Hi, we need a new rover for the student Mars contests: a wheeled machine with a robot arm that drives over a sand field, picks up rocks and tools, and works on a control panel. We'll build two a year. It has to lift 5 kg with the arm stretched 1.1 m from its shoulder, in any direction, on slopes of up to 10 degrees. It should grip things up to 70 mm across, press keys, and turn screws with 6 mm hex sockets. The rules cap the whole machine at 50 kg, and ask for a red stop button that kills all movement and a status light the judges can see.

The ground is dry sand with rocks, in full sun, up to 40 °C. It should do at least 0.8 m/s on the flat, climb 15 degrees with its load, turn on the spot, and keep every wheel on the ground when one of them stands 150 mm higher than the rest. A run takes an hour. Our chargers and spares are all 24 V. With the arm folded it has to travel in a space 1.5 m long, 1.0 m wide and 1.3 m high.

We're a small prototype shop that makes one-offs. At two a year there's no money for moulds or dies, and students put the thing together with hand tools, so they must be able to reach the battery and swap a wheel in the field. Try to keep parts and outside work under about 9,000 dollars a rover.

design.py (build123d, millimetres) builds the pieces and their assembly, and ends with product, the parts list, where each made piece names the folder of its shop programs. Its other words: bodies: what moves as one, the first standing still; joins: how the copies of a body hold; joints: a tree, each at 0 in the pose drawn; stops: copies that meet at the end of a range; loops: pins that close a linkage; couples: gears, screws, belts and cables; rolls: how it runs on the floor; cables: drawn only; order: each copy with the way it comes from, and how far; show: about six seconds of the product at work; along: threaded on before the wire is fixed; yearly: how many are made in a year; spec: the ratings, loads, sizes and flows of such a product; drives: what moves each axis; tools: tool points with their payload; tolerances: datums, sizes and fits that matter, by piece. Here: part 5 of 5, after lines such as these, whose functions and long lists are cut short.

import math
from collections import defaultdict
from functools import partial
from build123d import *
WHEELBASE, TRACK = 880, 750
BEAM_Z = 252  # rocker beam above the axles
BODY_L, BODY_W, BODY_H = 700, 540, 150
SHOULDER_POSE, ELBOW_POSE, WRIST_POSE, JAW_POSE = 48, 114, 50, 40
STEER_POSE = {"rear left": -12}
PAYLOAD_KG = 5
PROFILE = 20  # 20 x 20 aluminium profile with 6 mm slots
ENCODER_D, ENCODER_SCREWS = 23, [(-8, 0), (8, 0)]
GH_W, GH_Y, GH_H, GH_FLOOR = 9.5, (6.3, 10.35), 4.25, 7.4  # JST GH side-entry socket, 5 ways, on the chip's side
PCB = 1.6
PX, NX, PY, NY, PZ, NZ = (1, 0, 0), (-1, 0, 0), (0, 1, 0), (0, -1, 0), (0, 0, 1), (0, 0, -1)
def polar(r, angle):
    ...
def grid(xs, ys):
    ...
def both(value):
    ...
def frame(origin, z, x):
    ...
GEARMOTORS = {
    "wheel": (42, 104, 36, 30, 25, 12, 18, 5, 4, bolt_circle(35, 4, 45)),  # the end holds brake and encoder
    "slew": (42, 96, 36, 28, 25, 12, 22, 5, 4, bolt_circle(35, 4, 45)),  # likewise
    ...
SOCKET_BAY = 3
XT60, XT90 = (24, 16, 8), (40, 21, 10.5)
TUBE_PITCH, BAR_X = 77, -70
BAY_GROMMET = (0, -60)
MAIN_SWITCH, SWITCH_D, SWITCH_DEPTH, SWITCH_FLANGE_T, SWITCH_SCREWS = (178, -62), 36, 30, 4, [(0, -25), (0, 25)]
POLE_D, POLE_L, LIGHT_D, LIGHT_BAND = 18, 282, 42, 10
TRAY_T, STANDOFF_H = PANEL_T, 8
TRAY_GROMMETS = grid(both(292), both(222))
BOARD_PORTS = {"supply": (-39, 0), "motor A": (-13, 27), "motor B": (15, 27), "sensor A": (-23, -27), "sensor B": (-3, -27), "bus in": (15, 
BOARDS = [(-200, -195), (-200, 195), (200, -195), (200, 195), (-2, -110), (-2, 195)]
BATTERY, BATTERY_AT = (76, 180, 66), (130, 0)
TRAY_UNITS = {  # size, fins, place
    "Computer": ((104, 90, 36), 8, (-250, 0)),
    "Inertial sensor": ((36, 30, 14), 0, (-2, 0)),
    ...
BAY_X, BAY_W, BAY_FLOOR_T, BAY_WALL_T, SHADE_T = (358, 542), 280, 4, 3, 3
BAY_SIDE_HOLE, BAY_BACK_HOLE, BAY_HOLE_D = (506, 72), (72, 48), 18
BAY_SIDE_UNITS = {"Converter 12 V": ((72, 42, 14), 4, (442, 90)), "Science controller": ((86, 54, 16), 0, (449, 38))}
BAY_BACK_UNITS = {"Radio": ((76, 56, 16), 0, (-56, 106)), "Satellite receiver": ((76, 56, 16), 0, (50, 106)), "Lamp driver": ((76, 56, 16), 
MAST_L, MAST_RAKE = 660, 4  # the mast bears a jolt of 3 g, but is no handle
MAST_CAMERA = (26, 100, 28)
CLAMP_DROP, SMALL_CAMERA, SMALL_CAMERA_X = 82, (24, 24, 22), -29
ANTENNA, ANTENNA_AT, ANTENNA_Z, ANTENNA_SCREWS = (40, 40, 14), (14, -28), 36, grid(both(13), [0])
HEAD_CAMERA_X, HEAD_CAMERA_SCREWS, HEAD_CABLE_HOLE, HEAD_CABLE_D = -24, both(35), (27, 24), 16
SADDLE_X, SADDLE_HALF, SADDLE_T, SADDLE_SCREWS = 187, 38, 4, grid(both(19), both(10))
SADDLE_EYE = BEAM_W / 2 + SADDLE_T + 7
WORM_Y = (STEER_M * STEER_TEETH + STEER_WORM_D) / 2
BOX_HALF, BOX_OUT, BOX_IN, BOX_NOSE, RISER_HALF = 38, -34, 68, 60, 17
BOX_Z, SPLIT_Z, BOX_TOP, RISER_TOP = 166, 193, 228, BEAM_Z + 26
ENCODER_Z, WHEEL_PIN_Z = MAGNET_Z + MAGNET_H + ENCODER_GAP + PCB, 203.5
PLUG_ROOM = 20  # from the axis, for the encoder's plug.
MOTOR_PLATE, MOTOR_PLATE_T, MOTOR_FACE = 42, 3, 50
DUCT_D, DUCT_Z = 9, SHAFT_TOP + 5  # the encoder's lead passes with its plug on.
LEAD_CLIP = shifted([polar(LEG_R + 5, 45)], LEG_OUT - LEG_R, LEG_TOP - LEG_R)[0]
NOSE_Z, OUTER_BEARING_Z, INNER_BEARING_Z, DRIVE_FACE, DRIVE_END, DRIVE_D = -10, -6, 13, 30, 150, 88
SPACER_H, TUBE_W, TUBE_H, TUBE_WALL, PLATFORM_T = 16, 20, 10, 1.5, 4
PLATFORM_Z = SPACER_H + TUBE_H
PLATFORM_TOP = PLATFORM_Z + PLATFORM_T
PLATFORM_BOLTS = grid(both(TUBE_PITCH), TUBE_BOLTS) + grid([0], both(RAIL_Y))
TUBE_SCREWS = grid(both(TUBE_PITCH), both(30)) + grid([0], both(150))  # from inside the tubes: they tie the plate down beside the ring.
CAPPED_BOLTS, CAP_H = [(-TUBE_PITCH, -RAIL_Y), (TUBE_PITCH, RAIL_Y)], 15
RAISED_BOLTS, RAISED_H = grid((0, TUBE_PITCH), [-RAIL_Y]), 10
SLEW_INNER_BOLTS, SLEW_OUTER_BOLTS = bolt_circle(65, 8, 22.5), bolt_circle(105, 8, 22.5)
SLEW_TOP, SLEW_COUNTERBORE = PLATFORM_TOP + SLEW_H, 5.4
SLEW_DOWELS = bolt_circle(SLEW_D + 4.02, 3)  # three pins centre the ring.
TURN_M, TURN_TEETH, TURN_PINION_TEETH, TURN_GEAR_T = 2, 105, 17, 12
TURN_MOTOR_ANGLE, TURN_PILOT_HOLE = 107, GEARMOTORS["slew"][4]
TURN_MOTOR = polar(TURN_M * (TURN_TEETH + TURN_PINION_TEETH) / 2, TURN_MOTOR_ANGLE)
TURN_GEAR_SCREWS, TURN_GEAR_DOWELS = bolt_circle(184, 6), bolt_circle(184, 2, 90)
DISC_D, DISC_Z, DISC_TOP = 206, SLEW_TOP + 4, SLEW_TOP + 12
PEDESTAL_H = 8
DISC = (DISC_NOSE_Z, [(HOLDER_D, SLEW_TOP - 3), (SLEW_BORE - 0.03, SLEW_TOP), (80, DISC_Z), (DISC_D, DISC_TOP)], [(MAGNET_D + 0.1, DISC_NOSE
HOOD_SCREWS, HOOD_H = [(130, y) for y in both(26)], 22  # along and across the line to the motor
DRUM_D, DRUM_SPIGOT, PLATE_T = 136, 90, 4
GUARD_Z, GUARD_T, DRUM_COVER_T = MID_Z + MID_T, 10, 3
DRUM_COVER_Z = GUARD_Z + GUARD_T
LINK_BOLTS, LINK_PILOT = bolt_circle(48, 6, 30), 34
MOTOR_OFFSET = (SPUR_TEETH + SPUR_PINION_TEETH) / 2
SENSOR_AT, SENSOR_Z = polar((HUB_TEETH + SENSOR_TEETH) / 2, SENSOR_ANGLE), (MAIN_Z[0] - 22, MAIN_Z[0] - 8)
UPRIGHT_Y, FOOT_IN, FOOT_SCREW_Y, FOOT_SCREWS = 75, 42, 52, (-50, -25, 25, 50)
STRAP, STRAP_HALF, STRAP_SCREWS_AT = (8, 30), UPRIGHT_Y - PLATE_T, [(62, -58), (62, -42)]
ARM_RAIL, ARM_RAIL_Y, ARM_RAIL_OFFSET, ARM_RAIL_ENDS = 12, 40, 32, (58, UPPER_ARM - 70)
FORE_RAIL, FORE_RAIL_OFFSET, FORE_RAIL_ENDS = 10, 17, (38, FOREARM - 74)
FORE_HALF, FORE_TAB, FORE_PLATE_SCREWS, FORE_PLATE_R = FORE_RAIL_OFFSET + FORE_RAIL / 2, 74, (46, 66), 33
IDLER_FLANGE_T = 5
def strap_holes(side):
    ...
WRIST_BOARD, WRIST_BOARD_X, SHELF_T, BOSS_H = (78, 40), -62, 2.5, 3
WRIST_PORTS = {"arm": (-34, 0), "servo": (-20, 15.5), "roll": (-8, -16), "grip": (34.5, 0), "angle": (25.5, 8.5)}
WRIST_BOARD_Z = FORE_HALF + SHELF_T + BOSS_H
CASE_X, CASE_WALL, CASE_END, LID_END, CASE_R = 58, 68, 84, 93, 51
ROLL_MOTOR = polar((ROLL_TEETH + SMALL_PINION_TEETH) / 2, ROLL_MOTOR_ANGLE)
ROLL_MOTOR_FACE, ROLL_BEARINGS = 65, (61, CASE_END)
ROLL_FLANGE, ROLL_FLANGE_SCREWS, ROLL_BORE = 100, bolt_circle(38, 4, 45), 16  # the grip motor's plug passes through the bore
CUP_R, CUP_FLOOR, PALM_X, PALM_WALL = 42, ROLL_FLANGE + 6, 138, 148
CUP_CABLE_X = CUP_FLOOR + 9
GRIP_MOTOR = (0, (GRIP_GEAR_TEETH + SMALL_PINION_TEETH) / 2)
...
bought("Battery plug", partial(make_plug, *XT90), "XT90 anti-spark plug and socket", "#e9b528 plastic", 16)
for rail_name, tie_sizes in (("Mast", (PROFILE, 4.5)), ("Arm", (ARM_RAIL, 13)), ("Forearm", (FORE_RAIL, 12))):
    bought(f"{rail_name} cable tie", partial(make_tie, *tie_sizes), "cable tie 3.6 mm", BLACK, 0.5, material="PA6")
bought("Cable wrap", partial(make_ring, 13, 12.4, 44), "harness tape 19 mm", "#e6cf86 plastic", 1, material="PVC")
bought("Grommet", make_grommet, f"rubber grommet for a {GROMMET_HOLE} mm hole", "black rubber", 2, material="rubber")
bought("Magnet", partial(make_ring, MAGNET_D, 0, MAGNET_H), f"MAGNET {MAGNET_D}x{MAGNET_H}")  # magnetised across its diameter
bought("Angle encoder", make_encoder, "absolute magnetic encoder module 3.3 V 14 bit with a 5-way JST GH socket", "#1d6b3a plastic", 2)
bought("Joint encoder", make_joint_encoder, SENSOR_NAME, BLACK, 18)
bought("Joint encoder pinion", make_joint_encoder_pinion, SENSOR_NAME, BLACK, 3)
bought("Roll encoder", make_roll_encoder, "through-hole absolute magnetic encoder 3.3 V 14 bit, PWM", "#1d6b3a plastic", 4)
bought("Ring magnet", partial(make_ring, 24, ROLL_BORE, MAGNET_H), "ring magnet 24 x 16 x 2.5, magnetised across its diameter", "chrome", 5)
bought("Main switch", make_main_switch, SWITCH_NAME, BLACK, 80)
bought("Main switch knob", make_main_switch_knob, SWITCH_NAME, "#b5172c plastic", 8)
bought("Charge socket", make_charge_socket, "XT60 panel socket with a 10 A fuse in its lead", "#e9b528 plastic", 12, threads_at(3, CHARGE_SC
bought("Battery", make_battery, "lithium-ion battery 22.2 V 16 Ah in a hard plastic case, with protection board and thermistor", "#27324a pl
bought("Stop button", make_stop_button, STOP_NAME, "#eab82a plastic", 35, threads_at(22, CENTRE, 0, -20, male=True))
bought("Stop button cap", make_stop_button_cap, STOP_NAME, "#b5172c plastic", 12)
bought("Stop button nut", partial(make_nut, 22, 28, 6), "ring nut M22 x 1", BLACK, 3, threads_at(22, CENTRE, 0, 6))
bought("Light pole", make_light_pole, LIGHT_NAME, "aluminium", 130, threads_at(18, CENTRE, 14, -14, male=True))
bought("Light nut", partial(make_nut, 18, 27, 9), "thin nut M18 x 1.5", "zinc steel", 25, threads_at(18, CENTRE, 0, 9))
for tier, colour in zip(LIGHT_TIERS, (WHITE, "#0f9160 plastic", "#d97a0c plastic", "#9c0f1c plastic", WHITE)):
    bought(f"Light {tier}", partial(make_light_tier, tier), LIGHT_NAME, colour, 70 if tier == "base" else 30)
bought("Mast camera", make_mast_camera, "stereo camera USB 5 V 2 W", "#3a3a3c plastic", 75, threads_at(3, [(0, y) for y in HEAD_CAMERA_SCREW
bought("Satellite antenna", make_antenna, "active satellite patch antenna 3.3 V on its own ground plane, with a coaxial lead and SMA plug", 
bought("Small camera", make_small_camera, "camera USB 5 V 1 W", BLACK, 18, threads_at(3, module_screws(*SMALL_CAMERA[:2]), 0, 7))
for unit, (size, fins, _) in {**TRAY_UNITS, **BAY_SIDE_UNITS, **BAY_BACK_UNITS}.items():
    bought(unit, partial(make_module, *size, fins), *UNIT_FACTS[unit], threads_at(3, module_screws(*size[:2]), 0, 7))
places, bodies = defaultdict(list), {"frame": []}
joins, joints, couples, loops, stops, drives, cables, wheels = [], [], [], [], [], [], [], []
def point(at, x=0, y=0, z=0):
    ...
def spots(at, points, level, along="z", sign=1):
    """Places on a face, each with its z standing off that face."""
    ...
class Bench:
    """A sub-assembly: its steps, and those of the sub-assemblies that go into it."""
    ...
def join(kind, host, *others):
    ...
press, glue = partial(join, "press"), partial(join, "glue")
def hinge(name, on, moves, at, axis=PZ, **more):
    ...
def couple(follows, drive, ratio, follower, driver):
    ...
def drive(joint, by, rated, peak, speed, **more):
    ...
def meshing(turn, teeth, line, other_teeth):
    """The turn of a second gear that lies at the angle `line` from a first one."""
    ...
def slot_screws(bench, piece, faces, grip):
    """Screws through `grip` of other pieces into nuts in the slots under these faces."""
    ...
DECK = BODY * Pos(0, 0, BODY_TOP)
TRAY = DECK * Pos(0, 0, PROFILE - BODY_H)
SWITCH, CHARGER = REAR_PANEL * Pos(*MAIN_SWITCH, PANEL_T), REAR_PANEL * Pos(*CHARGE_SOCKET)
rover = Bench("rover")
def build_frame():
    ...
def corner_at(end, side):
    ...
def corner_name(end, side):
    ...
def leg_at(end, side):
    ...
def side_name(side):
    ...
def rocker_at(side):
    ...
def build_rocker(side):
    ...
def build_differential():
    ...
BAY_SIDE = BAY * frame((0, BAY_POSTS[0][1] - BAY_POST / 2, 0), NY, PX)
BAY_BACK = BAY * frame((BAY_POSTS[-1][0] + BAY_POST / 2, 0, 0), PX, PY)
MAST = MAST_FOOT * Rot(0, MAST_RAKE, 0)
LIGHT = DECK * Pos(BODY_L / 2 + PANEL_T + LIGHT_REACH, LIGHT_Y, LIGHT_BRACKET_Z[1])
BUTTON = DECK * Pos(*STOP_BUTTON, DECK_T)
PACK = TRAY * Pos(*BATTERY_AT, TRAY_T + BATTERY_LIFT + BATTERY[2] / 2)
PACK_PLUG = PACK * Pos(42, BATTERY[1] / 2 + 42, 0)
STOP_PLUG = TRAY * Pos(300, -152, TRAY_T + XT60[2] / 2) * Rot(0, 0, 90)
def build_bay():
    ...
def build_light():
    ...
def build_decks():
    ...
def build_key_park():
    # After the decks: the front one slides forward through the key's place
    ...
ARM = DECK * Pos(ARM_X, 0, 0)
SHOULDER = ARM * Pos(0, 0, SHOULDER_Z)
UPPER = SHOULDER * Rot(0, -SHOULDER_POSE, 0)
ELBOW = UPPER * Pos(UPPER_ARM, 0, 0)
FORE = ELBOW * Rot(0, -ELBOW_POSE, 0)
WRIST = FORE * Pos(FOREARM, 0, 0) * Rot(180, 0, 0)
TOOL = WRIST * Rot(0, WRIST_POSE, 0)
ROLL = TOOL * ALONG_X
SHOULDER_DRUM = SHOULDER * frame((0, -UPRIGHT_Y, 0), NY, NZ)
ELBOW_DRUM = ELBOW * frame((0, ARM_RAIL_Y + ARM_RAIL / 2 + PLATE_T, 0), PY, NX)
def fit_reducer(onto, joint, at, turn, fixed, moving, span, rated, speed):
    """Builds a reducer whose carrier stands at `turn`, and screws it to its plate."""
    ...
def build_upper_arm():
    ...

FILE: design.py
def build_arm():
    bench, body = Bench("arm"), "turntable"
    platform = bench.put("Platform", ARM * Pos(0, 0, PLATFORM_Z), "frame")
    press(platform, *bench.put(dowel(4, 10), spots(ARM, SLEW_DOWELS, PLATFORM_Z), "frame"))
    slew = ARM * Pos(0, 0, PLATFORM_TOP)
    bench.unit([("Slewing ring outer", slew, "frame"), ("Slewing ring inner", slew, body)])
    bench.put(cap_screw(5, 22), spots(ARM, SLEW_OUTER_BOLTS, SLEW_TOP - SLEW_COUNTERBORE), "frame")
    bench.put(lock_nut(5), spots(ARM, SLEW_OUTER_BOLTS, PLATFORM_Z, sign=-1), "frame")
    motor_at, pinion_turn = ARM * Pos(*TURN_MOTOR, PLATFORM_Z), meshing(0, TURN_TEETH, TURN_MOTOR_ANGLE, TURN_PINION_TEETH)
    motor = bench.motor("Turntable motor", motor_at, "frame", "turntable pinion", pinion_turn)
    bench.put(button_screw(4, 10), spots(motor_at, GEARMOTORS["slew"][-1], PLATFORM_T), "frame")
    pinion_at = ARM * Pos(*TURN_MOTOR) * Rot(0, 0, pinion_turn)
    pinion = bench.put("Turntable pinion", pinion_at, "turntable pinion")
    glue(motor[1], pinion)
    tubes = [ARM * Pos(x, 0, SPACER_H + TUBE_H / 2) * Rot(0, 0, 90) for x in (-TUBE_PITCH, 0, TUBE_PITCH)]
    tube_at = dict(zip((-TUBE_PITCH, 0, TUBE_PITCH), bench.put("Platform tube", tubes, "frame", NZ)))
    bench.put(cap_screw(4, 6), spots(ARM, TUBE_SCREWS, PLATFORM_Z - TUBE_WALL, sign=-1), "frame")
    for (x, _), spacer in zip(PLATFORM_BOLTS, bench.put("Platform spacer", spots(ARM, PLATFORM_BOLTS, 0), "frame", NZ)):
        glue(tube_at[x], spacer)
    pedestal = tubes[1] * Pos(0, 0, TUBE_H / 2)
    bench.put("Encoder pedestal", pedestal, "frame")
    bench.put("Angle encoder", pedestal * Pos(0, 0, PEDESTAL_H), "frame")
    bench.put(tapping_screw(2.2, 13), spots(pedestal, ENCODER_SCREWS, PEDESTAL_H + PCB), "frame")

    table = Bench("turntable")
    disc = table.put("Turntable disc", ARM, body)
    glue(disc, table.put("Magnet", ARM * Pos(0, 0, DISC[0]), body, NZ))
    press(disc, *table.put(dowel(4, 16), spots(ARM, TURN_GEAR_DOWELS, DISC_TOP, sign=-1), body))
    gear = table.put("Turntable gear", ARM * Pos(0, 0, DISC_Z - TURN_GEAR_T), body, NZ)
    table.put(cap_screw(4, 20), spots(ARM, TURN_GEAR_SCREWS, DISC_Z - TURN_GEAR_T, sign=-1), body)
    bench.add(table, ARM, PZ)
    bench.put(cap_screw(5, 25), spots(ARM, SLEW_INNER_BOLTS, DISC_TOP), body)
    hood = ARM * Rot(0, 0, TURN_MOTOR_ANGLE) * Pos(0, 0, PLATFORM_TOP)
    bench.put("Pinion hood", hood, "frame")
    bench.put(tapping_screw(2.9, 13), spots(hood, HOOD_SCREWS, -PLATFORM_T, sign=-1), "frame")
    hinge("turntable", "frame", body, slew, range=[-170, 170])
    hinge("turntable pinion", "frame", "turntable pinion", motor_at)
    couple("turntable pinion", "turntable", -TURN_TEETH / TURN_PINION_TEETH, pinion, gear)
    drive("turntable", motor, 36, 50, 30, brake=True)  # on a slope the rover's footing limits the reach before this torque does

    near, far = (SHOULDER * frame((0, s * UPRIGHT_Y, 0), (0, s, 0), (-s, 0, 0)) for s in both(1))
    bench.put("Drive upright", near, body, PY)
    bench.put(cap_screw(5, 12), spots(ARM, grid(FOOT_SCREWS, [-FOOT_SCREW_Y]), DISC_TOP + PLATE_T), body)
    fit_reducer(bench, "shoulder", SHOULDER_DRUM, 90 + SHOULDER_POSE, body, "upper arm", [30 - SHOULDER_POSE, 180 - SHOULDER_POSE], 115, 15)
    bench.add(build_upper_arm(), UPPER, PY)
    axle = UPPER * frame((0, ARM_RAIL_Y - ARM_RAIL / 2, 0), PY, PX)
    bench.put("Idler axle", axle, "upper arm")
    bench.put(cap_screw(5, 120), spots(axle, LINK_BOLTS, IDLER_FLANGE_T), "upper arm", travel=130)
    x, z = STRAP_SCREWS_AT[0][0], sum(z for _, z in STRAP_SCREWS_AT) / 2
    bench.put("Upright strap", SHOULDER * Pos(x, 0, z) * Rot(0, 0, 90), body, NY)
    cheek, bearing_at = Bench("idler upright"), far * Pos(0, 0, -PLATE_T) * Rot(0, 180, 0)
    cheek.put("Idler upright", far, body)
    cheek.idler_bearing(bearing_at, body, "upper arm")
    bench.add(cheek, far, PZ)
    bench.put(cap_screw(5, 12), spots(ARM, grid(FOOT_SCREWS, [FOOT_SCREW_Y]), DISC_TOP + PLATE_T), body, travel=20)
    for side, at in ((-1, near), (1, far)):
        bench.put(button_screw(4, 12), spots(at, strap_holes(side), 0), body)
    bench.lock_insert(bearing_at, "upper arm")

    rover.add(bench, ARM, PZ)
    slot_screws(rover, cap_screw(5, 35), spots(ARM, [p for p in PLATFORM_BOLTS if p not in CAPPED_BOLTS + RAISED_BOLTS], 0), PLATFORM_TOP)
    rover.put("Bolt spacer", spots(ARM, RAISED_BOLTS, PLATFORM_TOP), "frame")
    slot_screws(rover, cap_screw(5, 45), spots(ARM, RAISED_BOLTS, 0), PLATFORM_TOP + RAISED_H)
    rover.put("Platform cap", spots(ARM, CAPPED_BOLTS, PLATFORM_TOP), "frame")
    slot_screws(rover, cap_screw(5, 50), spots(ARM, CAPPED_BOLTS, 0), PLATFORM_TOP + CAP_H)


build_frame()
for rover_side in both(1):
    build_rocker(rover_side)
build_differential()
build_bay()
build_arm()
build_light()
build_decks()
build_key_park()


# ---------------------------------------------------------------- wiring
# Rails
#   pack, 22.2 V (25.2 V when full), 60 A: battery - plug - main switch - main fuse in the fuse block; 6 mm2 leads. The fused charge socket is on the battery's side of the switch
#   drives, 22.2 V, 60 A: fuse block - contactor - blade fuses, 15 A for boards 1 to 5 and 10 A for board 6; 1.5 mm2 leads
#   stop line, 22.2 V, 1.3 A, fused at 2 A: fuse block - plug - stop button (normally closed) - contactor coil, and the fourth core of the bus to every motor board.
#     There it feeds the spring brakes and enables the bridges, so a push stops the drives and closes the brakes whatever the motors feed back into their rail
#   lamps, 22.2 V, 0.15 A, fused at 2 A: fuse block - lamp driver - the three tiers of the stack light
#   12 V, 5 A: converter in the bay - computer - radio
#   5 V, 5 A: converter on the tray - lamp driver and satellite receiver, which feeds its antenna through the coaxial lead; cameras, science controller and inertial sensor by USB from the computer
# Drivers and inputs (a motor board has two bridges of 40 mOhm that lose 1.4 W hot at 4.6 A and limit at 10 A; two sensor plugs, two brake outputs, and the bus in and out.
# Its controller reads the bridges' faults and the rail: over 27 V, as with a full pack going downhill, it shorts its motors and closes its brakes)
#   boards 1 to 4, one at each corner: A wheel motor (4.6 A, 9 A peak), its encoder and brake (0.2 A); B steering motor (3 A peak), its encoder and the angle encoder
#   board 5: A shoulder motor, B elbow motor (4.3 A peak each), with their brakes (0.1 A each) and absolute joint encoders
#   board 6: A turntable motor (2.6 A peak), its encoder, brake (0.1 A) and the angle encoder; its fuse also feeds the wrist board, where the CAN bus ends
#   wrist board: roll motor (limited to 0.8 A) with its encoder and the absolute roll encoder; grip motor (0.43 A) with its encoder, zeroed by shutting the pads;
#     supply (3 A) and bus of the wrist servo, and outputs for its brake (0.15 A) and the roll motor's (0.1 A, in the cable of its encoder). Each is released only while its joint moves,
#     and closes when the supply drops
#   Steering and jaws are held by their worms. There is no fan
#   The CAN bus has 120 ohms across each end: in the computer's port and on the wrist board
# A cable with several cores is drawn as one, and its plug on a board or unit is left off.
ARM_BUNDLE, FORE_BUNDLE, MAST_BUNDLE = (ARM_RAIL_Y - 13, ARM_RAIL_OFFSET), FORE_HALF + 6.6, PROFILE / 2 + 2.4
BUS = [0, 4, 2, 3, 1, 5]  # the boards, in the order in which it reaches them
RED, DARK, SIGNAL = "#b3202a rubber", "black rubber", "#26262a rubber"


def on(body, at, *points):
    return [(body, Vector(point(at, *p))) for p in points]


fixed = partial(on, "frame")


def cable(d, finish, start, way=(), end=(), lane=(0, 0)):
    """A cable from `start` to `end` that keeps to its lane (across, up) along a way which it shares."""
    route = [*start, *way, *end]
    ahead = [(b - a).normalized() for (_, a), (_, b) in zip(route, route[1:])]
    tangents = [ahead[0], *[(a + b).normalized() for a, b in zip(ahead, ahead[1:])], ahead[-1]]
    through, across = [], Vector(1, 0.3, 0.1)
    for k, ((body, at), tangent) in enumerate(zip(route, tangents)):
        if len(start) <= k < len(start) + len(way):
            across = (across - tangent * across.dot(tangent)).normalized()
            at += across * lane[0] + tangent.cross(across) * lane[1]
        through.append([body, [round(v, 1) for v in at], [round(v, 3) for v in tangent]])
    cables.append({"d": d, "finish": finish, "through": through})


def pair(d, start, way, end, up=0):
    """A red and a black lead; `start` and `end` give the points of a pole, 1 or -1."""
    for pole, finish in ((1, RED), (-1, DARK)):
        cable(d, finish, start(pole), way, end(pole)[::-1], (pole * d / 2, up))


def upright_plug(body, at, x, y, z, rise=22):
    return on(body, at, (x, y, z), (x, y, z + rise))


def port(board, name, pin=0):
    x, y = BOARDS[board]
    u, v = BOARD_PORTS[name]
    du, dv = (0, pin) if name in ("supply", "brakes") else (pin, 0)
    return upright_plug("frame", TRAY, x + u + du, y + v + dv, STANDOFF_H + PCB)


def poles(board, name):
    return lambda pole: port(board, name, pole * (3.6 if name == "supply" else -2.5))


def motor_tail(body, at, kind, x=0, y=0, reach=14):
    _, length, _, end, *_ = GEARMOTORS[kind]
    return on(body, at, (x, y, -length - end), (x / 2, y / 2, -length - end - reach))


def motor_poles(body, at, kind):
    return lambda pole: motor_tail(body, at, kind, 4 * pole)


UNIT_PLACES = {name: (at * Pos(*spot, t), size) for at, units, t in ((TRAY, TRAY_UNITS, TRAY_T), (BAY_SIDE, BAY_SIDE_UNITS, BAY_WALL_T), (BAY_BACK, BAY_BACK_UNITS, BAY_WALL_T))
               for name, (size, _, spot) in units.items()}


def socket(unit, y=0, reach=12):
    at, (length, _, height) = UNIT_PLACES[unit]
    return fixed(at, (length / 2 - SOCKET_BAY, y, height / 2), (length / 2 + reach, y, height / 2 + 2))


def terminal(unit, x, y, rise=22):
    at, (_, _, height) = UNIT_PLACES[unit]
    return upright_plug("frame", at, x, y, height, rise)


def fuse(way):
    return lambda pole: terminal("Fuse block", *((9 * way - 36, 20 * pole) if way < 8 else (9 * way - 45, 11 * pole)))


def coil(at, r, first, last, rise):
    """Spare length, laid in a turn about the z axis of `at`."""
    count = math.ceil(abs(last - first) / 60)
    return fixed(at, *[(*polar(r, first + (last - first) * k / count), rise * k / count) for k in range(count + 1)])


def plug_end(plug, end, pole):
    return fixed(plug, (end * XT60[0] / 2, 3.6 * pole, 0), (end * (XT60[0] / 2 + 12), 3 * pole, 1))


def wire_supply():
    studs = [fixed(SWITCH, (x, 0, -SWITCH_DEPTH - 10), (x, 0, -SWITCH_DEPTH - 26)) for x in both(9)]
    mains = {pole: terminal("Fuse block", -30, -7 * pole, 24)[::-1] for pole in both(1)}
    for pole, finish, way, end in ((1, RED, [(240, 144, 56)], studs[0][::-1]), (-1, DARK, [(218, 135, 58), (226, 119, 76)], mains[-1])):
        lead = fixed(PACK, *[(5.5 * pole - 16, BATTERY[1] / 2 + y, 0) for y in (0, 16)])
        cable(5.5, finish, lead, end=fixed(PACK_PLUG, (-XT90[0] / 2 - 12, -5.5 * pole, 0), (-XT90[0] / 2, -5.5 * pole, 0)))
        cable(5.5, finish, fixed(PACK_PLUG, (XT90[0] / 2, -5.5 * pole, 0), (XT90[0] / 2 + 8, -5.5 * pole, 0)), fixed(TRAY, *way), end)
        cable(5.5, RED, terminal("Fuse block", 12 * pole, 0, 30), fixed(TRAY, (275 + 12 * pole, 50, 98)), terminal("Contactor", 12 * pole, 8, 26)[::-1])
    cable(5.5, RED, studs[1], fixed(TRAY, (266, 176, 80), (250, 122, 90)), mains[1])
    charging = {pole: fixed(CHARGER, (0, 3.6 * pole, -12), (0, 3.6 * pole, -30)) for pole in both(1)}
    cable(3, RED, charging[1], fixed(TRAY, (296, 206, 88), (286, 180, 80)), studs[0][::-1])
    cable(3, DARK, charging[-1], fixed(TRAY, (276, 208, 88), (244, 140, 92)), mains[-1])

    # The button's leads are long enough to lay the deck aside.
    spare = coil(TRAY * Pos(262, -140, 26), 34, -90, -400, 12)
    for pole, start in ((1, fuse(8)(1)), (-1, terminal("Contactor", -10, -14, 16))):
        cable(2, RED, start, fixed(TRAY, *([(322, 60, 72), (318, -50, 56)] if pole > 0 else [(282, -56, 56)])), plug_end(STOP_PLUG, 1, -pole)[::-1])
        cable(2, RED, plug_end(STOP_PLUG, -1, -pole), spare, fixed(BUTTON, (0, -3 * pole, -64), (0, -3 * pole, -50)), (0, pole))
    cable(2, DARK, terminal("Contactor", 10, -14, 16), fixed(TRAY, (305, 20, 78)), fuse(8)(-1)[::-1])
    cable(2, RED, terminal("Contactor", -10, -14, 16), fixed(TRAY, (200, -60, 80), (80, -140, 66), (-130, -190, 58)), port(BUS[0], "bus in", 3)[::-1])
    ways = [[(215, 60, 82), (60, -20, 80), (-120, -150, 62), (-215, -190, 56)], [(215, 125, 78), (60, 160, 60), (-120, 180, 58), (-215, 193, 56)], [(215, 40, 78), (190, -110, 70), (170, -178, 56)],
            [(230, 140, 76), (178, 180, 58)], [(215, 70, 88), (60, -40, 80), (-22, -98, 56)], [(215, 112, 84), (70, 140, 72), (-24, 184, 52)]]
    for board, way in enumerate(ways):
        pair(3, fuse(board), fixed(TRAY, *way), poles(board, "supply"))
    pair(2, fuse(6), fixed(TRAY, (215, 96, 94), (60, 70, 80), (-60, 68, 36)), lambda pole: socket("Converter 5 V", 8 + 2 * pole))


def wire_bus():
    cable(3, SIGNAL, socket("Computer", -30), fixed(TRAY, (-170, -70, 45), (-178, -195, 56)), port(BUS[0], "bus in")[::-1])
    for first, second in zip(BUS, BUS[1:]):
        start, end = port(first, "bus out"), port(second, "bus in")
        cable(3, SIGNAL, start, [("frame", start[1][1] * share + end[1][1] * (1 - share) + Vector(0, 0, 20)) for share in (0.85, 0.15)], end[::-1])
    cable(3, SIGNAL, socket("Computer", -22), fixed(TRAY, (-120, -30, 24), (10, -32, 16), (38, -16, 11)), socket("Inertial sensor")[::-1])


def wire_corner(board, end, side):
    name, rocker, hand = corner_name(end, side), f"{side_name(side)} rocker", end * side
    x, y = end * abs(TRAY_GROMMETS[0][0]), side * abs(TRAY_GROMMETS[0][1])
    grommet = fixed(TRAY, (x - end * 22, y - side * 8, 52), (x, y, 20), (x, y, 0), (x, y, -28))

    # The loop between grommet and clip gives full lock with the rocker at its stop, and hangs a hand's breadth above the ground.
    leg, (clip_y, clip_z) = f"{name} leg", LEAD_CLIP
    motor, plug = leg_at(end, side) * frame((0, DRIVE_FACE, 0), NY, PX), frame((end * 352, side * 205, 98), PZ, (end, 0, 0))
    down = [*grommet, *fixed(Location(), (end * 296, side * 215, 160), (end * 310, side * 207, 116))]
    clipped = [(34, clip_y + 10, clip_z - 26), (14, clip_y, clip_z), (0, clip_y, clip_z), (-12, clip_y, clip_z), (-26, clip_y + 20, clip_z - 24), (-14, 178, 62), (-4, 196, 18)]
    up = [*fixed(Location(), (end * 394, side * 220, 130)), *on(leg, leg_at(end, side), *[(hand * u, v, w) for u, v, w in clipped])]
    rover.put("Plug", plug, "frame", NZ)
    pair(2.6, poles(board, "motor A"), down, partial(plug_end, plug, -1), up=3)
    pair(2.6, partial(plug_end, plug, 1), up, motor_poles(leg, motor, "wheel"))
    for d, finish, start, at, lane in ((2.6, SIGNAL, port(board, "sensor A"), 5, 2.3), (2, DARK, port(board, "brakes", 3), -5, -2)):
        cable(d, finish, start, [*down, *fixed(plug, (0, 0, 9)), *up], motor_tail(leg, motor, "wheel", y=at)[::-1], (0, lane))

    motor = corner_at(end, side) * frame((hand * MOTOR_FACE, WORM_Y, SPLIT_Z), (-hand, 0, 0), PY)
    loop = [*grommet, *fixed(TRAY, (x - end * 12, y + side * 40, -78), (x - end * 25, y + side * 92, -55)), *on(rocker, motor, (6, 0, -112))]
    loop[-1] = (rocker, loop[-1][1] - Vector(0, 0, 24))
    pair(2, poles(board, "motor B"), loop, motor_poles(rocker, motor, "plain"), up=-3)
    cable(2.6, SIGNAL, port(board, "sensor B", -3), loop, motor_tail(rocker, motor, "plain", y=5)[::-1], (-3, 0))

    beam = on(rocker, rocker_at(side), *[(-hand * u, SADDLE_EYE - 1, 3) for u in (SADDLE_X - 60, SADDLE_X - 10, SADDLE_X + 10, SADDLE_X + 90)])
    gap = fixed(DECK, (end * 110, side * 175, -76), (end * 46, side * 228, -72), (end * 42, side * 280, -76), (end * 62, side * 330, -80))
    box = on(rocker, corner_at(end, side), (hand * 70, 72, BEAM_Z - 6), *[(hand * u, v, DUCT_Z) for u, v in ((20, BOX_IN + 26), (0, BOX_IN + 10), (0, BOX_IN), (0, BOX_IN - 10), (0, PLUG_ROOM + 8))],
             *[(0, v, ENCODER_Z - PCB - GH_H / 2) for v in (GH_Y[1] + 3, GH_FLOOR)])
    cable(2.6, RED, [*port(board, "sensor B", 4), *gap, *beam, *box])

def wire_arm():
    body, upper, fore = "turntable", "upper arm", "forearm"
    shoulder, elbow = (drum * Pos(MOTOR_OFFSET, 0, DRUM_COVER_Z + DRUM_COVER_T) * Rot(180, 0, 0) for drum in (SHOULDER_DRUM, ELBOW_DRUM))
    sensors = [drum * Pos(*SENSOR_AT, SENSOR_Z[0]) for drum in (SHOULDER_DRUM, ELBOW_DRUM)]
    out = fixed(DECK, (12, -175, -68), (20, -250, -66), (34, -296, -38), (56, -300, 24))
    # The coils on the platform pay out as the turntable goes to either end of its range.
    to_motor = [*out, *coil(DECK * Pos(74, -205, 46), 54, -50, 540, 12), *fixed(DECK, (14, -245, 53)), *on(body, ARM, (4, -265, 67))]
    to_table = [*out, *coil(DECK * Pos(62, -198, 44), 68, -70, 380, 8), *fixed(DECK, (120, -110, 64)), *on(body, ARM, (118, -35, 72), (66, -14, 72))]
    up_arm = [*to_table, *on(body, SHOULDER, (22, 0, -62), (44, 6, -22)), *on(upper, UPPER, (52, 8, -8), (110, 16, 24), (160, *ARM_BUNDLE), (220, *ARM_BUNDLE), (300, *ARM_BUNDLE), (326, 24, 20))]
    to_elbow = [*up_arm, *on(upper, UPPER, (342, 38, 2), (350, 70, 0), (374, 120, 0), (388, 190, 0), (404, 228, 0))]
    for channel, way, link, motor, pin, lane in (("A", to_motor, body, shoulder, 3, 6), ("B", to_elbow, upper, elbow, -3, 0)):
        pair(2.4, poles(4, f"motor {channel}"), way, motor_poles(link, motor, "braked"), lane)
        cable(2.4, DARK, port(4, "brakes", pin), way, motor_tail(link, motor, "braked", y=-5)[::-1], (0, lane + 2.2))
    cable(2.4, SIGNAL, port(4, "sensor A"), to_table, on(body, sensors[0], (2, 6, -16), (0, 0, 0)), (4, 2))
    cable(2.4, SIGNAL, port(4, "sensor B"), up_arm, [*on(upper, UPPER, (390, 14, 16)), *on(upper, sensors[1], (8, 0, -10), (0, 0, 0))], (4, -1))

    board = WRIST * Pos(WRIST_BOARD_X, 0, WRIST_BOARD_Z + PCB)

    def wrist_port(name, pin=0):
        (x, y), (dx, dy) = WRIST_PORTS[name], (0, pin) if name in ("arm", "grip") else (pin, 0)
        return upright_plug(fore, board, x + dx, y + dy, 0, 14)

    round_elbow = [*on(upper, ELBOW, (-110, 16, 0), (-45, 22, -42), (22, 23, -52), (58, 23, -6)), *on(fore, FORE, (12, 22, -56), (80, 12, -34), *[(x, 0, -FORE_BUNDLE) for x in (120, 200, 280)])]
    to_wrist = [*fixed(TRAY, (-4, 150, 56), (-10, 40, 58), (-10, -70, 62)), *up_arm, *round_elbow, *on(fore, WRIST, (-118, 0, 44))]
    pair(2.4, lambda pole: port(5, "supply", 3.6 * pole), to_wrist, lambda pole: wrist_port("arm", 4 + 2 * pole), -2.6)
    cable(2.6, SIGNAL, port(5, "bus out"), to_wrist, wrist_port("arm", -4)[::-1], (-4, -1))
    roll, grip = ROLL * Pos(*ROLL_MOTOR, ROLL_MOTOR_FACE), ROLL * Pos(*GRIP_MOTOR, GRIP_MOTOR_FACE) * Rot(180, 0, 0)
    shaft = on("gripper", TOOL, (ROLL_BEARINGS[0] + 4, 0, 0), (ROLL_FLANGE + 2, 0, 0), (CUP_FLOOR + 3, 0, 5), (CUP_CABLE_X, 0, 20), (CUP_CABLE_X, 0, CUP_R + 3), (120, -20, 58), (146, -35, 50), (195, -24, 42), (222, -16, 40))
    runs = {
        "servo": (-1.25, on(fore, WRIST, (-96, 34, 42), (-124, 32, 0), (-108, 18, -50), (-72, 4, -48)), lambda x, y: on(fore, WRIST, (x - 58, y, -FORE_HALF), (x - 58, y, -FORE_HALF - 12))),
        "roll": (4, on(fore, WRIST, (-84, -36, 42), (-116, -40, -8), (-86, -44, -50)), partial(motor_tail, "wrist", roll, "roll")),
        "grip": (-4, [*on(fore, WRIST, (-6, 0, 52)), *on("wrist", TOOL, (28, 0, 28), (48, 0, 2)), *shaft], partial(motor_tail, "gripper", grip, "small")),
    }
    for name, (pin, way, tail) in runs.items():
        pair(1.6, lambda pole: wrist_port(name, pin + pole), way, lambda pole: tail(3 * pole, 0), -0.9)
        cable(2, SIGNAL, wrist_port(name, -pin / 2 if name != "servo" else 2.5), way, tail(0, 4)[::-1], (0, 0.9))
    cable(2, SIGNAL, wrist_port("angle"), on(fore, WRIST, (-6, 8, 52)), on("wrist", TOOL, (28, 8, 30), (46, 11, 11), (CASE_X - PCB, 11, 8)))

    for link, at, rail_name, tie_at, bundle, ties, wraps in ((upper, UPPER, "Arm", (ARM_RAIL_Y, ARM_RAIL_OFFSET), ARM_BUNDLE, (165, 298), (176, 238)),
                                                             (fore, FORE, "Forearm", (0, -FORE_RAIL_OFFSET), (0, -FORE_BUNDLE), (122, 278), (128, 205))):
        toward = Vector(0, *bundle) - Vector(0, *tie_at)
        names = rover.put(f"{rail_name} cable tie", [at * frame((x, *tie_at), PX, toward) for x in ties], link, in_place="tied")
        join("tie", "Arm rail-4" if link == upper else "Forearm rail-1", *names)
        rover.put("Cable wrap", [at * frame((x, *bundle), PX, PY) for x in wraps], link, in_place="wound")

    table = ARM * Pos(*TURN_MOTOR, PLATFORM_Z)
    under = fixed(TRAY, (-22, 180, 48), (-34, 152, 28), (-43, 131, 10))
    pair(2, poles(5, "motor A"), under, motor_poles("frame", table, "slew"))
    cable(2.6, SIGNAL, port(5, "sensor A", -3), under[1:], motor_tail("frame", table, "slew", y=5)[::-1], (0, 2.4))
    cable(2, DARK, port(5, "brakes", 3), under, motor_tail("frame", table, "slew", y=-5)[::-1], (0, -2))
    level = PLATFORM_Z + PEDESTAL_H + PCB + GH_H / 2
    cable(2, SIGNAL, [*port(5, "sensor A", 4), *fixed(ARM, (0, 140, -80), (-20, 30, -55), (-23, 0, 5), (-22, 0, level - 9), (-GH_Y[1] - 3, 0, level), (-GH_FLOOR, 0, level))])


def wire_bay():
    u, v = BAY_GROMMET
    grommet = fixed(DECK, (300, u - 30, v + 22), (BODY_L / 2 - 12, u, v), (BODY_L / 2 + 22, u, v))
    side = [*grommet, *fixed(BAY_SIDE, (460, 90, -70), (*BAY_SIDE_HOLE, -16), (*BAY_SIDE_HOLE, 8))]
    back = [*grommet, *fixed(BAY_BACK, (50, 70, -70), (*BAY_BACK_HOLE, -14), (*BAY_BACK_HOLE, 12))]
    forward = fixed(TRAY, (-165, -12, 40), (-40, -40, 66), (70, -50, 79), (215, -50, 88))
    converter, hanging = BAY_SIDE * frame((436, 91, 26), PZ, PY), BAY_BACK * frame((-62, 14, 58), PZ, PY)
    radio, receiver = (BAY_BACK * frame((x, 126, BAY_WALL_T + BAY_BACK_UNITS["Radio"][0][2] + XT60[0] / 2), PY, PZ) for x in (-80, 54))
    for plug, way in ((converter, PZ), (hanging, PZ), (radio, PX), (receiver, PX)):
        rover.put("Plug", plug, "frame", way)
    pair(2, fuse(7), [*fixed(TRAY, (312, 50, 84)), *side[1:], *fixed(BAY_SIDE, (498, 104, 28), (462, 128, 28))], partial(plug_end, converter, 1), 3)
    pair(2, partial(plug_end, converter, -1), fixed(BAY_SIDE, (462, 60, 30), (496, 84, 26)), lambda pole: socket("Converter 12 V", 7 + 2 * pole))
    pair(2.2, lambda pole: socket("Computer", 24 + 1.5 * pole), [*forward, *side], lambda pole: socket("Converter 12 V", 2 * pole - 6), -3)
    cable(3.4, SIGNAL, socket("Computer", 16), [*forward, *side], socket("Science controller", 8)[::-1], (-3.4, -1))
    five = fixed(TRAY, (-70, 30, 44), (-30, -30, 66))
    to_lamps = [*back, *fixed(BAY_BACK, (64, 42, 26))]
    pair(1.6, lambda pole: socket("Converter 5 V", 2 * pole - 8), [*five, *forward[2:], *to_lamps], lambda pole: socket("Lamp driver", pole - 11), -4.6)
    cable(2.4, SIGNAL, socket("Computer", 32), [*forward, *to_lamps], socket("Lamp driver", -6)[::-1], (0.8, -3))
    pair(1.6, fuse(9), [*fixed(TRAY, (312, 44, 84)), *to_lamps[1:]], lambda pole: socket("Lamp driver", 2 + 1.5 * pole), -0.5)
    to_radio = [*forward, *back, *fixed(BAY_BACK, (44, 70, 34), (4, 92, 22))]
    pair(1.6, lambda pole: socket("Computer", 11 + pole), [*forward, *back, *fixed(BAY_BACK, (50, 20, 46), (-30, -18, 58))], partial(plug_end, hanging, -1), 4.6)
    pair(1.6, partial(plug_end, hanging, 1), fixed(BAY_BACK, (-72, 90, 82)), partial(plug_end, radio, 1))
    pair(1.6, lambda pole: socket("Converter 5 V", 2 * pole), [*five, *forward[2:], *back, *fixed(BAY_BACK, (68, 52, 56), (60, 96, 82))], partial(plug_end, receiver, 1), -6.2)
    cable(3.4, RED, socket("Computer", 6), to_radio, socket("Radio", -4)[::-1], (3.4, 1.5))
    cable(3, SIGNAL, socket("Computer", 0), [*forward, *back, *fixed(BAY_BACK, (92, 62, 30), (112, 90, 18))], socket("Satellite receiver")[::-1], (0, 0))
    cable(3, DARK, socket("Lamp driver", 10), [*fixed(BAY_BACK, (56, 58, 30), (0, 24, 44), (-80, 12, 42)), *fixed(DECK, (540, -160, -152), (430, -205, -110))], fixed(LIGHT, (0, 0, -50), (0, 0, -14), (0, 0, POLE_L + 20)))

    to_mast = [*forward, *back, *fixed(BAY_BACK, (96, 40, 46)), *fixed(MAST, (-2, -27, 76), (22, -14, 96))]
    ties, top_tie = (220, 400, MAST_L - 120), MAST_L - 46
    up_mast = [fixed(MAST, (21, y, 130), (MAST_BUNDLE + 2, y, 170), *[(MAST_BUNDLE, y, z) for z in (200, *ties, ties[-1] + 15)]) for y in both(1.5)]
    head, (x, y) = MAST * Pos(0, 0, MAST_L), HEAD_CABLE_HOLE
    past_clamp = fixed(head, (18.5, 2, -CLAMP_DROP - 3), (18.5, 2, -CLAMP_DROP + 18), (MAST_BUNDLE, 1.5, top_tie - MAST_L), (x - 7, 9, -31), (x + 2, y, -14), (x, y, 8), (x - 14, y, 24), (HEAD_CAMERA_X + MAST_CAMERA[0] / 2, y, 24))
    cable(3, DARK, socket("Computer", -8), to_mast, up_mast[0] + past_clamp, (-3, 2.5))
    camera = MAST * Pos(SMALL_CAMERA_X, SMALL_CAMERA[1] / 2, MAST_L - CLAMP_DROP + 16)
    cable(3, RED, socket("Computer", -15), to_mast, up_mast[1] + fixed(camera, (42, 6, -28), (14, 20, -14), (0, 10, 0), (0, 0, 0)), (-0.5, 5))
    # The antenna's lead lies in the mast's slot, under the other two.
    in_slot = fixed(MAST, (0, -24, 128), (20, -14, 140), (19, -1, 160), *[(PROFILE / 2 - 2.4, 0, z) for z in (186, *ties, top_tie - 24, top_tie - 12)])
    to_antenna = fixed(head, (MAST_BUNDLE - 0.5, -1.5, top_tie - MAST_L + 1), (x - 5, 4, -32), (x + 3, y - 4, -14), (x + 2, y - 4, 10), (x - 4, y - 8, ANTENNA_Z - 2),
                       *[(ANTENNA_AT[0], ANTENNA_AT[1] + ANTENNA[1] / 2 + v, ANTENNA_Z + 5) for v in (10, 0)])
    cable(2.8, DARK, [*socket("Satellite receiver", -12), *fixed(BAY_BACK, (110, 100, 44)), *in_slot, *to_antenna])
    join("tie", "Mast-1", *rover.put("Mast cable tie", [MAST * Pos(0, 0, z) for z in (*ties, top_tie)], "frame", in_place="tied"))


wire_supply()
wire_bus()
for corner_board, corner in enumerate(grid(both(1), both(1))):
    wire_corner(corner_board, *corner)
wire_arm()
wire_bay()


def steered_by(share):
    """The four steering angles, that share of the way to turning on the spot."""
    spot = math.degrees(math.atan2(WHEELBASE, TRACK))
    corners = {corner_name(end, side): end * side for end, side in grid(both(1), both(1))}
    return {f"{name} steering": round(share * (-hand * spot - STEER_POSE.get(name, 0)), 1) for name, hand in corners.items()}


def copies(piece):
    shape = makers[piece]()
    return [at * shape for at in places[piece]]


if __name__ == "__main__":
    assembly = Compound(children=[
        *copies("Top rail"),  # Top rail
        *copies("Bottom rail"),  # Bottom rail
        *copies("Cross rail"),  # Cross rail
        *copies("Rear cross rail"),  # Rear cross rail
        *copies("Arm cross rail"),  # Arm cross rail
        *copies("Deck bearer"),  # Deck bearer
        *copies("Bar rail"),  # Bar rail
        *copies("Post"),  # Post
        *copies("Bay rail"),  # Bay rail
        *copies("Mast"),  # Mast
        *copies("Rocker beam"),  # Rocker beam
        *copies("Differential bar"),  # Differential bar
        *copies("Platform tube"),  # Platform tube
        *copies("Front side panel"),  # Front side panel
        *copies("Rear side panel"),  # Rear side panel
        *copies("Front panel"),  # Front panel
        *copies("Rear panel"),  # Rear panel
        *copies("Corner plate"),  # Corner plate
        *copies("Joint plate"),  # Joint plate
        *copies("Mast plate"),  # Mast plate
        *copies("Rim ring"),  # Rim ring
        *copies("Tray"),  # Tray
        *copies("Battery strap"),  # Battery strap
        *copies("Light bracket"),  # Light bracket
        *copies("Motor plate"),  # Motor plate
        *copies("Tie plate"),  # Tie plate
        *copies("Drive upright"),  # Drive upright
        *copies("Idler upright"),  # Idler upright
        *copies("Platform"),  # Platform
        *copies("Turntable disc"),  # Turntable disc
        *copies("Drum cover"),  # Drum cover
        *copies("Mid plate"),  # Mid plate
        *copies("Elbow drive plate"),  # Elbow drive plate
        *copies("Elbow idler plate"),  # Elbow idler plate
        *copies("Shoulder plate"),  # Shoulder plate
        *copies("Forearm plate"),  # Forearm plate
        *copies("Wrist plate"),  # Wrist plate
        *copies("Bearing housing"),  # Bearing housing
        *copies("Pin ring"),  # Pin ring
        *copies("Pivot block"),  # Pivot block
        *copies("Shaft spacer"),  # Shaft spacer
        *copies("Bay post"),  # Bay post
        *copies("Bay spacer"),  # Bay spacer
        *copies("Upright strap"),  # Upright strap
        *copies("Arm rail"),  # Arm rail
        *copies("Stud brace"),  # Stud brace
        *copies("Shoulder spacer"),  # Shoulder spacer
        *copies("Elbow spacer"),  # Elbow spacer
        *copies("Output hub"),  # Output hub
        *copies("Roll shaft"),  # Roll shaft
        *copies("Roll gear"),  # Roll gear
        *copies("Grip gear"),  # Grip gear
        *copies("Bearing cap"),  # Bearing cap
        *copies("Bearing spacer"),  # Bearing spacer
        *copies("Bracket plate"),  # Bracket plate
        *copies("Bar hub"),  # Bar hub
        *copies("Magnet holder"),  # Magnet holder
        *copies("Ring spacer"),  # Ring spacer
        *copies("Wrist spacer"),  # Wrist spacer
        *copies("Buffer post"),  # Buffer post
        *copies("Carrier"),  # Carrier
        *copies("Spur gear"),  # Spur gear
        *copies("Idler axle"),  # Idler axle
        *copies("Forearm rail"),  # Forearm rail
        *copies("Inner link"),  # Inner link
        *copies("End washer"),  # End washer
        *copies("Wheel hub"),  # Wheel hub
        *copies("Hub collar"),  # Hub collar
        *copies("Ball spacer"),  # Ball spacer
        *copies("Lever bush"),  # Lever bush
        *copies("Steering worm"),  # Steering worm
        *copies("Grip worm"),  # Grip worm
        *copies("Spur pinion"),  # Spur pinion
        *copies("Small pinion"),  # Small pinion
        *copies("Turntable pinion"),  # Turntable pinion
        *copies("Key"),  # Key
        *copies("Eccentric shaft"),  # Eccentric shaft
        *copies("Steering shaft"),  # Steering shaft
        *copies("Bar stud"),  # Bar stud
        *copies("Cycloid disc"),  # Cycloid disc
        *copies("Pivot shaft"),  # Pivot shaft
        *copies("Turntable gear"),  # Turntable gear
        *copies("Front deck"),  # Front deck
        *copies("Rear deck"),  # Rear deck
        *copies("Bay floor"),  # Bay floor
        *copies("Bay side"),  # Bay side
        *copies("Bay back"),  # Bay back
        *copies("Shade"),  # Shade
        *copies("Lever"),  # Lever
        *copies("Pinion hood"),  # Pinion hood
        *copies("Mast head"),  # Mast head
        *copies("Steering box a"),  # Steering box a
        *copies("Steering box b"),  # Steering box b
        *copies("Steering pan a"),  # Steering pan a
        *copies("Steering pan b"),  # Steering pan b
        *copies("Bracket core"),  # Bracket core
        *copies("Drive housing"),  # Drive housing
        *copies("Tyre"),  # Tyre
        *copies("Dish"),  # Dish
        *copies("Wheel cover"),  # Wheel cover
        *copies("Wrist yoke"),  # Wrist yoke
        *copies("Wrist lid"),  # Wrist lid
        *copies("Gripper cup"),  # Gripper cup
        *copies("Palm"),  # Palm
        *copies("Outer link"),  # Outer link
        *copies("Finger"),  # Finger
        *copies("Handle"),  # Handle
        *copies("Saddle"),  # Saddle
        *copies("Bay foot"),  # Bay foot
        *copies("Camera clamp"),  # Camera clamp
        *copies("Gear guard"),  # Gear guard
        *copies("Encoder pedestal"),  # Encoder pedestal
        *copies("Wrist block"),  # Wrist block
        *copies("Platform spacer"),  # Platform spacer
        *copies("Platform cap"),  # Platform cap
        *copies("Key holder"),  # Key holder
        *copies("Key block"),  # Key block
        *copies("Key park"),  # Key park
        *copies("Motor board"),  # Motor board
        *copies("Wrist board"),  # Wrist board
        *copies("Wheel motor"),  # Wheel motor
        *copies("Wheel motor end"),  # Wheel motor end
        *copies("Wheel motor shaft"),  # Wheel motor shaft
        *copies("Steering motor"),  # Steering motor
        *copies("Steering motor end"),  # Steering motor end
        *copies("Steering motor shaft"),  # Steering motor shaft
        *copies("Turntable motor"),  # Turntable motor
        *copies("Turntable motor end"),  # Turntable motor end
        *copies("Turntable motor shaft"),  # Turntable motor shaft
        *copies("Shoulder motor"),  # Shoulder motor
        *copies("Shoulder motor end"),  # Shoulder motor end
        *copies("Shoulder motor shaft"),  # Shoulder motor shaft
        *copies("Elbow motor"),  # Elbow motor
        *copies("Elbow motor end"),  # Elbow motor end
        *copies("Elbow motor shaft"),  # Elbow motor shaft
        *copies("Roll motor"),  # Roll motor
        *copies("Roll motor end"),  # Roll motor end
        *copies("Roll motor shaft"),  # Roll motor shaft
        *copies("Grip motor"),  # Grip motor
        *copies("Grip motor end"),  # Grip motor end
        *copies("Grip motor shaft"),  # Grip motor shaft
        *copies("Wrist servo"),  # Wrist servo
        *copies("Wrist servo horn"),  # Wrist servo horn
        *copies("Steering wheel"),  # Steering wheel
        *copies("Grip wheel"),  # Grip wheel
        *copies("Slewing ring outer"),  # Slewing ring outer
        *copies("Slewing ring inner"),  # Slewing ring inner
        *copies("Flange bearing housing"),  # Flange bearing housing
        *copies("Flange bearing insert"),  # Flange bearing insert
        *copies("Bar bearing inner ring"),  # Bar bearing inner ring
        *copies("Bar bearing outer ring"),  # Bar bearing outer ring
        *copies("Rod end"),  # Rod end
        *copies("Rod end ball"),  # Rod end ball
        *copies("Link rod"),  # Link rod
        *copies("Rubber buffer"),  # Rubber buffer
        *copies("Shaft seal"),  # Shaft seal
        *copies("Cable seal"),  # Cable seal
        *copies("Finger pad"),  # Finger pad
        *copies("Battery pad"),  # Battery pad
        *copies("Washer M4"),  # Washer M4
        *copies("Bolt spacer"),  # Bolt spacer
        *copies("Clip"),  # Clip
        *copies("Pivot clip"),  # Pivot clip
        *copies("Ring pin"),  # Ring pin
        *copies("Clinch nut"),  # Clinch nut
        *copies("Drive bush"),  # Drive bush
        *copies("Slot nut"),  # Slot nut
        *copies("Thumb screw"),  # Thumb screw
        *copies("Standoff"),  # Standoff
        *copies("Plug"),  # Plug
        *copies("Battery plug"),  # Battery plug
        *copies("Mast cable tie"),  # Mast cable tie
        *copies("Arm cable tie"),  # Arm cable tie
        *copies("Forearm cable tie"),  # Forearm cable tie
        *copies("Cable wrap"),  # Cable wrap
        *copies("Grommet"),  # Grommet
        *copies("Magnet"),  # Magnet
        *copies("Angle encoder"),  # Angle encoder
        *copies("Joint encoder"),  # Joint encoder
        *copies("Joint encoder pinion"),  # Joint encoder pinion
        *copies("Roll encoder"),  # Roll encoder
        *copies("Ring magnet"),  # Ring magnet
        *copies("Main switch"),  # Main switch
        *copies("Main switch knob"),  # Main switch knob
        *copies("Charge socket"),  # Charge socket
        *copies("Battery"),  # Battery
        *copies("Stop button"),  # Stop button
        *copies("Stop button cap"),  # Stop button cap
        *copies("Stop button nut"),  # Stop button nut
        *copies("Light pole"),  # Light pole
        *copies("Light nut"),  # Light nut
        *copies("Light base"),  # Light base
        *copies("Light green lens"),  # Light green lens
        *copies("Light amber lens"),  # Light amber lens
        *copies("Light red lens"),  # Light red lens
        *copies("Light cap"),  # Light cap
        *copies("Mast camera"),  # Mast camera
        *copies("Satellite antenna"),  # Satellite antenna
        *copies("Small camera"),  # Small camera
        *copies("Computer"),  # Computer
        *copies("Inertial sensor"),  # Inertial sensor
        *copies("Converter 5 V"),  # Converter 5 V
        *copies("Fuse block"),  # Fuse block
        *copies("Contactor"),  # Contactor
        *copies("Converter 12 V"),  # Converter 12 V
        *copies("Science controller"),  # Science controller
        *copies("Radio"),  # Radio
        *copies("Satellite receiver"),  # Satellite receiver
        *copies("Lamp driver"),  # Lamp driver
        *copies("Cap screw M3x6"),  # Cap screw M3x6
        *copies("Button screw M3x6"),  # Button screw M3x6
        *copies("Button screw M4x6"),  # Button screw M4x6
        *copies("Button screw M5x6"),  # Button screw M5x6
        *copies("Button screw M5x10"),  # Button screw M5x10
        *copies("Cap screw M6x35"),  # Cap screw M6x35
        *copies("Wide washer M6"),  # Wide washer M6
        *copies("Button screw M5x30"),  # Button screw M5x30
        *copies("Wide washer M5"),  # Wide washer M5
        *copies("Cap screw M5x25"),  # Cap screw M5x25
        *copies("Set screw M5x6"),  # Set screw M5x6
        *copies("Button screw M5x35"),  # Button screw M5x35
        *copies("Button screw M5x8"),  # Button screw M5x8
        *copies("Button screw M4x12"),  # Button screw M4x12
        *copies("Lock nut M4"),  # Lock nut M4
        *copies("Sleeve M6"),  # Sleeve M6
        *copies("Sleeve M4"),  # Sleeve M4
        *copies("Button screw M6x40"),  # Button screw M6x40
        *copies("Lock nut M6"),  # Lock nut M6
        *copies("Button screw M4x35"),  # Button screw M4x35
        *copies("Cap screw M3x8"),  # Cap screw M3x8
        *copies("Bearing F688 inner ring"),  # Bearing F688 inner ring
        *copies("Bearing F688 outer ring"),  # Bearing F688 outer ring
        *copies("Bearing F6802 inner ring"),  # Bearing F6802 inner ring
        *copies("Bearing F6802 outer ring"),  # Bearing F6802 outer ring
        *copies("Set screw M4x4"),  # Set screw M4x4
        *copies("Insert M4"),  # Insert M4
        *copies("Tapping screw 2.2x6.5"),  # Tapping screw 2.2x6.5
        *copies("Bearing 6902 inner ring"),  # Bearing 6902 inner ring
        *copies("Bearing 6902 outer ring"),  # Bearing 6902 outer ring
        *copies("Dowel 4x16"),  # Dowel 4x16
        *copies("Dowel 4x24"),  # Dowel 4x24
        *copies("Cap screw M4x30"),  # Cap screw M4x30
        *copies("Bearing 6802 inner ring"),  # Bearing 6802 inner ring
        *copies("Bearing 6802 outer ring"),  # Bearing 6802 outer ring
        *copies("Countersunk screw M4x50"),  # Countersunk screw M4x50
        *copies("Button screw M6x20"),  # Button screw M6x20
        *copies("Cap screw M4x50"),  # Cap screw M4x50
        *copies("Tapping screw 2.9x13"),  # Tapping screw 2.9x13
        *copies("Tapping screw 2.9x9.5"),  # Tapping screw 2.9x9.5
        *copies("Button screw M6x16"),  # Button screw M6x16
        *copies("Button screw M4x40"),  # Button screw M4x40
        *copies("Button screw M4x30"),  # Button screw M4x30
        *copies("Button screw M6x12"),  # Button screw M6x12
        *copies("Nut M6"),  # Nut M6
        *copies("Button screw M6x45"),  # Button screw M6x45
        *copies("Cap screw M5x50"),  # Cap screw M5x50
        *copies("Button screw M3x8"),  # Button screw M3x8
        *copies("Button screw M3x10"),  # Button screw M3x10
        *copies("Button screw M5x16"),  # Button screw M5x16
        *copies("Button screw M4x10"),  # Button screw M4x10
        *copies("Cap screw M5x12"),  # Cap screw M5x12
        *copies("Cap screw M3x35"),  # Cap screw M3x35
        *copies("Dowel 4x10"),  # Dowel 4x10
        *copies("Cap screw M5x22"),  # Cap screw M5x22
        *copies("Lock nut M5"),  # Lock nut M5
        *copies("Cap screw M4x6"),  # Cap screw M4x6
        *copies("Tapping screw 2.2x13"),  # Tapping screw 2.2x13
        *copies("Cap screw M4x20"),  # Cap screw M4x20
        *copies("Dowel 10x28"),  # Dowel 10x28
        *copies("Bearing 6901 inner ring"),  # Bearing 6901 inner ring
        *copies("Bearing 6901 outer ring"),  # Bearing 6901 outer ring
        *copies("Dowel 5x50"),  # Dowel 5x50
        *copies("Bearing 6806 inner ring"),  # Bearing 6806 inner ring
        *copies("Bearing 6806 outer ring"),  # Bearing 6806 outer ring
        *copies("Bearing 6812 inner ring"),  # Bearing 6812 inner ring
        *copies("Bearing 6812 outer ring"),  # Bearing 6812 outer ring
        *copies("Dowel 4x45"),  # Dowel 4x45
        *copies("Countersunk screw M4x35"),  # Countersunk screw M4x35
        *copies("Countersunk screw M3x10"),  # Countersunk screw M3x10
        *copies("Cap screw M4x45"),  # Cap screw M4x45

        *copies("Cap screw M4x14"),  # Cap screw M4x14
        *copies("Cap screw M3x20"),  # Cap screw M3x20
        *copies("Button screw M4x14"),  # Button screw M4x14
        *copies("Dowel 5x18"),  # Dowel 5x18
        *copies("Button screw M4x25"),  # Button screw M4x25
        *copies("Cap screw M4x55"),  # Cap screw M4x55
        *copies("Bearing 6805 inner ring"),  # Bearing 6805 inner ring
        *copies("Bearing 6805 outer ring"),  # Bearing 6805 outer ring
        *copies("Set screw M4x6"),  # Set screw M4x6
        *copies("Insert M3"),  # Insert M3
        *copies("Countersunk screw M3x8"),  # Countersunk screw M3x8
        *copies("Cap screw M3x16"),  # Cap screw M3x16
        *copies("Cap screw M4x12"),  # Cap screw M4x12
        *copies("Bearing 685 inner ring"),  # Bearing 685 inner ring
        *copies("Bearing 685 outer ring"),  # Bearing 685 outer ring
        *copies("Bearing 608 inner ring"),  # Bearing 608 inner ring
        *copies("Bearing 608 outer ring"),  # Bearing 608 outer ring
        *copies("Dowel 3x16"),  # Dowel 3x16
        *copies("Hinge pin 4x29.4"),  # Hinge pin 4x29.4
        *copies("Hinge pin 4x42.4"),  # Hinge pin 4x42.4
        *copies("Cap screw M3x10"),  # Cap screw M3x10
        *copies("Cap screw M5x70"),  # Cap screw M5x70
        *copies("Cap screw M5x120"),  # Cap screw M5x120
        *copies("Cap screw M5x35"),  # Cap screw M5x35
        *copies("Cap screw M5x45"),  # Cap screw M5x45
        *copies("Button screw M4x16"),  # Button screw M4x16
    ])

product = {
    "name": "Four-wheel steered planetary rover with a five-axis arm",
    "yearly": 2,
    "pieces": pieces,
    "bodies": bodies,
    "joins": joins,
    "joints": joints,
    "couples": couples,
    "loops": loops,
    "stops": stops,
    "drives": drives,
    "cables": cables,
    "rolls": {"along": [-1, 0, 0], "wheels": wheels},
    "tools": [{"on": "Palm-1", "at": point(TOOL, OUTER_PIVOT[0] + polar(LINK_L, JAW_POSE)[0] + FINGER_L - 25), "payload_kg": PAYLOAD_KG}],
    "order": rover.groups() + rover.steps,
    # The dowel holes of each second piece are drilled and reamed through those of the first, with the two clamped as they are assembled.
    "tolerances": {"together": [["Elbow drive plate", "Arm rail"], ["Shoulder plate", "Arm rail"], ["Drum cover", "Bearing housing"], ["Output hub", "Carrier"], ["Wrist lid", "Wrist yoke"]]},
    "show": [
        {"move": {"roll": 300}, "seconds": 1.2},
        {"move": {"shoulder": 100, "elbow": 25, "wrist pitch": -15, "jaws": 21, **steered_by(0.3)}, "seconds": 1.5},
        {"move": {"turntable": 15, "wrist roll": 90, **steered_by(1)}, "seconds": 0.8},
        {"move": {"jaws": -28}, "seconds": 0.6},
        {"move": {"shoulder": 45, "elbow": 40, "wrist pitch": -70, "turntable": -35, "wrist roll": -20}, "seconds": 1.2},
        {"move": {"shoulder": 0, "elbow": 0, "wrist pitch": 0, "turntable": 0, "wrist roll": 0, "jaws": 0, **steered_by(0)}, "seconds": 1.2},
    ],
    "spec": {"grams": 47200, "volts": 24},
}
